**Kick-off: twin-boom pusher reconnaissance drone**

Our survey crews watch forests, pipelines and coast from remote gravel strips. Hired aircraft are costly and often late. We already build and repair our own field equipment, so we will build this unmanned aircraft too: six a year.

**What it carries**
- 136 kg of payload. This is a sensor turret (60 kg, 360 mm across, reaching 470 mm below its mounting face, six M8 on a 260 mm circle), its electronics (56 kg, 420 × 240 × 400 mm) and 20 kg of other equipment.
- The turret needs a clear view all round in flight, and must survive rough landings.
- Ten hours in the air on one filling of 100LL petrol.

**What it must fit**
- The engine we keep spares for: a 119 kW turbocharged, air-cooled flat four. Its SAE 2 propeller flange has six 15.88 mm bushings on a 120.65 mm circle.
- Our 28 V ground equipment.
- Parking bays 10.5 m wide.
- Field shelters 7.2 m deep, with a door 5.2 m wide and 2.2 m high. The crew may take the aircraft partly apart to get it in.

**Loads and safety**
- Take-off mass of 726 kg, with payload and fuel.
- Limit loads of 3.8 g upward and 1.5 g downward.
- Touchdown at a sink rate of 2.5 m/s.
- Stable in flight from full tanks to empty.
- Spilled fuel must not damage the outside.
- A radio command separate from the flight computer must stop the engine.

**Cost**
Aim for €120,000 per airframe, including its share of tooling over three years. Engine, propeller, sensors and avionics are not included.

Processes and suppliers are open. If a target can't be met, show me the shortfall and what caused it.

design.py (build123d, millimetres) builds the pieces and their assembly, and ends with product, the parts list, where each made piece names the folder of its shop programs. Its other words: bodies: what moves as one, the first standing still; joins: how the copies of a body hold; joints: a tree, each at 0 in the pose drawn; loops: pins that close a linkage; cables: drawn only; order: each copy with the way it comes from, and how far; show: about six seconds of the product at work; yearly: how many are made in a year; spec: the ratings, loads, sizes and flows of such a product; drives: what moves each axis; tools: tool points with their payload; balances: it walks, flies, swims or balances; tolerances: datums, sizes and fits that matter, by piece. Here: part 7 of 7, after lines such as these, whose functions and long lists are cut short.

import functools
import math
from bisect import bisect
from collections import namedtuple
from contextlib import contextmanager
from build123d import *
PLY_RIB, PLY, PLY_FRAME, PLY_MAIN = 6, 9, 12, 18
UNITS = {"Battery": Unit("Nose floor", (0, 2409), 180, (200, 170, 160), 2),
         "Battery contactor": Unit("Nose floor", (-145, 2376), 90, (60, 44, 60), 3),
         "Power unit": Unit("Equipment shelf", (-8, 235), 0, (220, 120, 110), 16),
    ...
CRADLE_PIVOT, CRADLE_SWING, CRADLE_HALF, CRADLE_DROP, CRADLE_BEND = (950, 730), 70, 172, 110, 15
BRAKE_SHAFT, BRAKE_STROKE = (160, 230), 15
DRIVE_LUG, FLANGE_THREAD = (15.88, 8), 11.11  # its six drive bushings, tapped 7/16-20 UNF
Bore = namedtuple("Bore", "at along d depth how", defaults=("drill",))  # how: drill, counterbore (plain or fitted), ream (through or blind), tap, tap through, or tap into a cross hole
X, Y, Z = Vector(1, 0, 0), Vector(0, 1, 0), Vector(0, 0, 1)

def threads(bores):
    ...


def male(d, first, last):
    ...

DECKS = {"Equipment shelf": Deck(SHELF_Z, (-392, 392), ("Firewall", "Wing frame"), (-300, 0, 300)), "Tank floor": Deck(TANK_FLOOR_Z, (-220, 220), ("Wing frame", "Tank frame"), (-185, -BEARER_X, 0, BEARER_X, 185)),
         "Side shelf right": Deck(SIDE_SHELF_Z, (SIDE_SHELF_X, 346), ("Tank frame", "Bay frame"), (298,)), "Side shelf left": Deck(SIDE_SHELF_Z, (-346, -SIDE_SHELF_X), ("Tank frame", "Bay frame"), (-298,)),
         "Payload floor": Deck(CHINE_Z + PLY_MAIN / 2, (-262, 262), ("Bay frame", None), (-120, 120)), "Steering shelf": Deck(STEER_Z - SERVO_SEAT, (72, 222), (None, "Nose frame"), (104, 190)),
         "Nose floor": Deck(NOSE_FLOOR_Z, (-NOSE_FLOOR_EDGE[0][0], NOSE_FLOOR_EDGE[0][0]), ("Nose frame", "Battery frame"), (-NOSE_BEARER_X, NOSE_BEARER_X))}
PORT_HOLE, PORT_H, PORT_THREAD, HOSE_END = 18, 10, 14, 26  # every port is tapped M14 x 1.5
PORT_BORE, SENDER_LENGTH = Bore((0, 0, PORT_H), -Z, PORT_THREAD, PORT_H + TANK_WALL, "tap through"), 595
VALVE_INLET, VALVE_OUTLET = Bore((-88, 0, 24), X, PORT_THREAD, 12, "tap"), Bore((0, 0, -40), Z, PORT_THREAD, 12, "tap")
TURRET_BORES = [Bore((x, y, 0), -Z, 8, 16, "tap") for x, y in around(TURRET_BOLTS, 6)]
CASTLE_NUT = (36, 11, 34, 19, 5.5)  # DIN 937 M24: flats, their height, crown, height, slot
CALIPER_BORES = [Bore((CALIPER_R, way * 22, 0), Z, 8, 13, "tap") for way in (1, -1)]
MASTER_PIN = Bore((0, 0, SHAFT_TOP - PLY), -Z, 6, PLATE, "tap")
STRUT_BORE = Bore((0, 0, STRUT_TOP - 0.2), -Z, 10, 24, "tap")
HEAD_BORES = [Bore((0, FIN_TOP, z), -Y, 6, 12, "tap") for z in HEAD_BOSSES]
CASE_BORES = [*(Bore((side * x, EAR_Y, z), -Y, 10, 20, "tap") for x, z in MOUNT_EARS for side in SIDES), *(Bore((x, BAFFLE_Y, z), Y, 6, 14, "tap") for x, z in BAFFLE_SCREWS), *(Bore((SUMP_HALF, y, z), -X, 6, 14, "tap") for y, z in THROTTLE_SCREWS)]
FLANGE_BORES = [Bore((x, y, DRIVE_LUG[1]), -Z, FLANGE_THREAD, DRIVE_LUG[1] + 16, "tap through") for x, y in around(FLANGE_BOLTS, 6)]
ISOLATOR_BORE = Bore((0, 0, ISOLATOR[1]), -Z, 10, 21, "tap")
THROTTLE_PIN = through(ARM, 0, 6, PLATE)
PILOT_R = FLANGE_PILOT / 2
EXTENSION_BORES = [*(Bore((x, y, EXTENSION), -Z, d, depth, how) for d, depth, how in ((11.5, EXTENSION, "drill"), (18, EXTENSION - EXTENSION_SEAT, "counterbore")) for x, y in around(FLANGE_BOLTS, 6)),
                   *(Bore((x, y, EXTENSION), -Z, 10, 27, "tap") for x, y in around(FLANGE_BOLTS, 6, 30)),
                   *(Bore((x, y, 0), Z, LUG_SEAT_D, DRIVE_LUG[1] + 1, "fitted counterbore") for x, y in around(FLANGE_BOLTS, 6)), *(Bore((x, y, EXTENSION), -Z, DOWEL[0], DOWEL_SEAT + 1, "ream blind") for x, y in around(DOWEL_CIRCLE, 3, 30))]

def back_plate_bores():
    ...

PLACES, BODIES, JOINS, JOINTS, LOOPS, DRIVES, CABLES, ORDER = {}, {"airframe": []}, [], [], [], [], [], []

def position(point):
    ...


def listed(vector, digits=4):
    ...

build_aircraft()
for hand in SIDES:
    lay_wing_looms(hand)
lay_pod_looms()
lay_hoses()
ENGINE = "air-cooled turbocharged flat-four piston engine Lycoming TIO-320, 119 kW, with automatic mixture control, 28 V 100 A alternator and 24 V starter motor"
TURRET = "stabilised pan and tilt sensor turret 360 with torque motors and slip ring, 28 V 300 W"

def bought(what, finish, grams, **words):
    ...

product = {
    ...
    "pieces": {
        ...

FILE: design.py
        "Nose door seal": bought("white EPDM edge seal strip 3.5 x 3.6, cut to length", "white rubber", 25, material="rubber EPDM"),
        "Tyre valve": bought("angled tube valve TR67", "brass", 12),
        "Board spacer": bought("nylon spacer 3.2 x 6 x 10", "white plastic", 0.3),
        "Static wick": bought("static wick, 170 long", "light grey plastic", 12),
        "Blade aerial": bought("blade aerial, L band", "white paint", 140),
        "Tip light": bought("position light 28 V 6 W", "dark grey plastic", 40),
        "Air data probe": bought("heated pitot-static probe 28 V 60 W", "stainless steel", 260),
        "Nose camera": bought("nose camera 28 V 4 W", "black paint", 220),
        "Master switch": bought("master and ignition safety switch 28 V 10 A", "dark grey plastic", 80),
        "Battery": bought("sealed lead-acid battery 24 V 17 Ah with 250 A terminal fuse", "dark grey plastic", 13500),
        "Battery contactor": bought("sealed battery contactor 28 V 200 A, 24 V coil with suppressor diode", "black plastic", 400),
        "Power unit": bought("power distribution unit 28 V 100 A with main, starter and bus contactors, regulator, breakers, command input and stop relay", "grey paint", 3600),
        "Flight computer": bought("flight computer 28 V 60 W", "black paint", 4800),
        "Inertial unit": bought("inertial unit with magnetometer 28 V 25 W", "grey paint", 3800),
        "Link radio": bought("command and video link radio 28 V 120 W", "black paint", 4900),
        "Navigation unit": bought("satellite receiver and transponder with built-in aerials, 28 V 50 W", "grey paint", 3400),
        "Mission electronics": bought("sensor processor and recorder 28 V 600 W", "dark grey paint", 56000),
        "Avionics fan": bought("axial fan 127 x 38, 28 V 24 W, 250 m3/h", "black plastic", 310),
        "Fuel pump": bought("fuel boost pump with bypass valve 28 V 3 A", "aluminium", 800),
        "Standby fuel pump": bought("standby fuel boost pump with bypass valve 28 V 3 A", "aluminium", 800),
        "Fuel valve": bought("fireproof bulkhead fuel shut-off valve with filter, motor 28 V 1 A", "stainless steel", 900, threads=threads([VALVE_INLET, VALVE_OUTLET]) + male(24, (0, 0, -16), VALVE_OUTLET.at)),
        "Tank port": bought("spin-weld tank port M14 x 1.5", "white plastic", 4, material="PA6", threads=threads([PORT_BORE])),
        "Hose end": bought("swaged hose end M14 x 1.5 with FKM seal, for a size 6 braided PTFE fuel hose", "stainless steel", 34, threads=male(PORT_THREAD, (0, 0, 0), (0, 0, -9))),
        "Sump drain": bought("push-to-drain sump valve M14 x 1.5 with FKM seal", "brass", 40, threads=male(PORT_THREAD, (0, 0, 0), (0, 0, -9))),
        "Vent valve": bought("float vent valve M14 x 1.5 with swaged hose tail", "aluminium", 16, threads=male(PORT_THREAD, (0, 0, 0), (0, 0, -9))),
        "Level sender": bought("capacitive fuel level sender M14 x 1.5, 28 V 0.5 W", "aluminium", 110, threads=male(PORT_THREAD, (0, 0, 0), (0, 0, -9))),
        "Filler cap": bought("conductive spin-weld filler neck 50 with flush cap and earthing lug", "white plastic", 190, material="PA6"),
        "Turret base": bought(TURRET, "light grey paint", 11000, threads=threads(TURRET_BORES)),
        "Turret yoke": bought(TURRET, "light grey paint", 15000),
        "Turret ball": bought(TURRET, "light grey paint", 34000),
        "Door pivot screw": bought("shoulder screw ISO 7379 6 x 16 M5", "blackened steel", 8, threads=male(5, (0, 0, -16), (0, 0, -25.5))),
        "Low head screw M5x16": bought("extra low head socket screw M5 x 16, head 9 x 1.5", "blackened steel", 3, threads=male(5, (0, 0, 0), (0, 0, -16))),
        "Cradle pivot screw": bought("shoulder screw ISO 7379 12 x 25 M10", "blackened steel", 48, threads=male(10, (0, 0, -25), (0, 0, -41.4))),
        "Ram screw": bought("shoulder screw ISO 7379 12 x 30 M10", "blackened steel", 52, threads=male(10, (0, 0, -30), (0, 0, -46.4))),
        "Flange screw": bought("socket head screw 7/16-20 UNF x 1.75 in with locking patch", "blackened steel", 48, threads=male(FLANGE_THREAD, (0, 0, -10), (0, 0, -44.45))),
        "Drive dowel": {"bought": "ISO2338 12x30"},
        "Tyre": bought("tyre 5.00-5, 6 ply, with tube", "black rubber", 2900, material="rubber"),
        "Wheel bearing cup": bought("sealed taper roller bearing LM67048 / LM67010", "steel", 65),
        "Wheel bearing cone": bought("sealed taper roller bearing LM67048 / LM67010", "steel", 120),
        "Split pin": bought("split pin ISO 1234 4 x 45", "zinc steel", 3, set=True),
        "Castle nut M24": bought("castle nut DIN 937 M24 x 1.5", "zinc steel", 70, threads=threads([Bore((0, 0, 0), Z, 24, CASTLE_NUT[3], "tap")])),
        "Brake caliper": bought("hydraulic brake caliper, 38 bore, for a 190 x 8 disc", "aluminium", 420, threads=threads(CALIPER_BORES)),
        "Master cylinder": bought("brake master cylinder, 16 bore", "aluminium", 260),
        "Master cylinder piston": bought("brake master cylinder, 16 bore", "steel", 90, threads=threads([MASTER_PIN])),
        "Nose strut": bought("oleo strut with splined piston, 50 x 560", "dark grey paint", 2300, threads=threads([STRUT_BORE])),
        "Nose strut piston": bought("oleo strut with splined piston, 50 x 560", "dark grey paint", 1100),
        "Crankcase": bought(ENGINE, "grey paint", 45000, threads=threads(CASE_BORES)),
        "Crankshaft": bought(ENGINE, "steel", 21000, threads=threads(FLANGE_BORES)),
        "Cylinder": bought(ENGINE, "dark grey paint", 10000, threads=threads(HEAD_BORES)),
        "Intake pipe": bought(ENGINE, "aluminium", 300),
        "Turbocharger": bought(ENGINE, "stainless steel", 18000),
        "Magneto": bought(ENGINE, "black paint", 2400),
        "Alternator": bought(ENGINE, "aluminium", 5000),
        "Starter": bought(ENGINE, "black paint", 4800),
        "Throttle lever": bought(ENGINE, "steel", 100, threads=threads([THROTTLE_PIN])),
        "Engine isolator": bought("fail-safe engine isolator 76 x 40, M10, snubbed by steel cups at 2 mm, 12 kN", "black rubber", 480, threads=male(10, (0, 0, 0), (0, 0, -18)) + threads([ISOLATOR_BORE])),
        "Propeller": bought("three-blade self-governing variable-pitch pusher propeller, 1550", "white paint", 17500),
        "Spinner": bought("spinner with back plate, 344", "white paint", 1700),
        "Spinner back plate": bought("back plate for a 344 spinner", "white paint", 1100, threads=threads(back_plate_bores())),
        "Button screw M4x8": {"bought": "ISO7380 M4x8"},
        "Button screw M4x10": {"bought": "ISO7380 M4x10"},
        "Button screw M5x10": {"bought": "ISO7380 M5x10"},
        "Button screw M5x16": {"bought": "ISO7380 M5x16"},
        "Button screw M5x20": {"bought": "ISO7380 M5x20"},
        "Button screw M6x12": {"bought": "ISO7380 M6x12"},
        "Button screw M6x16": {"bought": "ISO7380 M6x16"},
        "Button screw M6x20": {"bought": "ISO7380 M6x20"},
        "Button screw M8x35": {"bought": "ISO7380 M8x35"},
        "Button screw M8x55": {"bought": "ISO7380 M8x55"},
        "Cap screw M3x35": {"bought": "ISO4762 M3x35"},
        "Cap screw M6x16": {"bought": "ISO4762 M6x16"},
        "Cap screw M6x30": {"bought": "ISO4762 M6x30"},
        "Cap screw M6x40": {"bought": "ISO4762 M6x40"},
        "Cap screw M8x16": {"bought": "ISO4762 M8x16"},
        "Cap screw M8x25": {"bought": "ISO4762 M8x25"},
        "Cap screw M8x40": {"bought": "ISO4762 M8x40"},
        "Cap screw M8x45": {"bought": "ISO4762 M8x45"},
        "Cap screw M8x60": {"bought": "ISO4762 M8x60"},
        "Cap screw M8x80": {"bought": "ISO4762 M8x80"},
        "Cap screw M8x110": {"bought": "ISO4762 M8x110"},
        "Cap screw M10x25": {"bought": "ISO4762 M10x25"},
        "Cap screw M10x45": {"bought": "ISO4762 M10x45"},
        "Cap screw M10x80": {"bought": "ISO4762 M10x80"},
        "Cap screw M10x140": {"bought": "ISO4762 M10x140"},
        "Cap screw M10x160": {"bought": "ISO4762 M10x160"},
        "Cap screw M12x35": {"bought": "ISO4762 M12x35"},
        "Cap screw M12x50": {"bought": "ISO4762 M12x50"},
        "Lock nut M3": {"bought": "ISO10511 M3"},
        "Lock nut M6": {"bought": "ISO7040 M6"},
        "Lock nut M8": {"bought": "ISO7040 M8"},
        "Lock nut M10": {"bought": "ISO7040 M10"},
        "Set screw M4x4": {"bought": "ISO4026 M4x4"},
        "Thin nut M6": {"bought": "ISO4035 M6"},
        "Thin nut M24": {"bought": "ISO4035 M24x1.5"},
        "Washer M5": {"bought": "ISO7089 M5"},
        "Washer M8": {"bought": "ISO7089 M8"},
        "Washer M10": {"bought": "ISO7089 M10"},
        "Washer M12": {"bought": "ISO7089 M12"},
        "Washer M24": {"bought": "ISO7089 M24"}},
    "bodies": BODIES,
    # Glue is structural epoxy on abraded faces. Screws in tapped holes are set with thread locker, those of the covers and the crankshaft's flange have a locking patch, and the propeller hub's are wire-locked; none of it is drawn
    "joins": JOINS,
    "joints": JOINTS,
    "loops": LOOPS,
    "drives": DRIVES,
    # The 136 kg are the whole payload, of which the turret and the mission electronics are 116 kg; it flies only with both aboard, and the rest goes on the side shelves
    "tools": [{"on": "Payload floor-1", "at": listed(position((0, *UNITS["Mission electronics"].at[1:], DECKS["Payload floor"].z + PLY))), "payload_kg": 136}],
    "balances": True,
    # The seats of the drive bushings are bored, and the dowels' holes reamed, from the pilot at their own end
    "tolerances": {"Propeller extension": {"general": "ISO 2768-mK", "datums": [[0, PILOT_R + 8, 0], [PILOT_R, 0, 4]],
                                           "features": [{"at": listed(Vector(bore.at) + bore.along * bore.depth / 2), "size": "H7", "position": 0.05} for bore in EXTENSION_BORES if bore.how in ("fitted counterbore", "ream blind")]}},
    # Rails. The 28 V 100 A alternator (9 cable; field and sense by a 4 cable from the regulator) and the 24 V 17 Ah battery (two 10 cables of 35 mm2, the plus through its fuse and the contactor beside it) feed the power unit; the engine has a 9 earth strap.
    # The power unit feeds the starter (9 cable) and four buses, each behind its own breaker. They take 62 A in cruise; the battery covers the 110 A of all peaks at once.
    #   servo bus, 28 V 60 A: the servo board (two 10 cables), whose drives peak at 55 A together and run at 14;
    #   avionics bus, 28 V 20 A: flight computer with inertial unit, probe, camera, fuel senders and fan, 7 A (7 cable); link radio, 5 A (7 cable); navigation unit, 2 A (5 cable); tip lights (3 cables);
    #   engine bus, 28 V 10 A: both pumps, the shut-off valve and the magnetos' grounding leads, 7 A (4 cables);
    #   payload bus, 28 V 40 A, shed first: the mission electronics (8 cable), which drive the turret's two torque motors and read its resolvers (9 cable, to the slip ring), 32 A.
    # Each servo and actuator has its driver, position transducer and (actuators) brake inside, and takes a 6.3 A fused supply and its command from the servo board by one 5 or 6 cable:
    #   ailerons and rudders 4 A; elevator, steering and brake 6 A; flaps, throttle and doors 3 A; cradle 6 A peak. The commands come from the flight computer (8 cable).
    # The flight computer reads the engine's speed and temperatures (5 cable) and both fuel senders (4 cables, whose screens earth the filler necks by 2 leads), and runs the fan (3 cable).
    # It commands the starter, the pumps, the valve and the payload bus in the power unit (5 cable), and talks to the link radio (6 cable), which also takes the video (5 cable) and feeds both tip aerials (4 cables).
    # The outside master switch (5 cable) opens the main contactor, which cuts every drive, and the battery contactor (4 cable), which leaves the long leads beside the tank dead.
    # The radio's own stop channel (4 cable) works the stop relay, which grounds both magnetos and shuts the fuel valve.
    # Apart from those of battery, servo bus, alternator, starter and magnetos, each cable holds both its leads. They part at plugs in the wing breaks, booms, tailplane and firewall.
    "cables": CABLES,
    "order": ORDER,
    "show": [{"move": {"propeller": 360, "right aileron": -20, "left aileron": 15, "right rudder": 25, "left rudder": -25, "steering": 45, "throttle": 45}, "seconds": 1.2, "steady": True},
             {"move": {"propeller": 1080, "right aileron": 15, "left aileron": -20, "right rudder": -25, "left rudder": 25, "steering": 20, "elevator": -25, "right flap": 30, "left flap": 30}, "seconds": 1.2, "steady": True},
             {"move": {"propeller": 1800, "right aileron": 0, "left aileron": 0, "right rudder": 0, "left rudder": 0, "elevator": 0, "right door": 90, "left door": 90, "right wheel": -360, "left wheel": -360, "nose wheel": -360}, "seconds": 1, "steady": True},
             {"move": {"propeller": 2880, "cradle": -CRADLE_SWING, "right flap": 0, "left flap": 0}, "seconds": 1.4, "steady": True},
             {"move": {"propeller": 3960, "pan": 200, "tilt": -50, "brake": BRAKE_STROKE}, "seconds": 1.4, "steady": True}],
    "spec": {"size": [9500, 6460, None], "grams": 726000, "volts": 28},
}
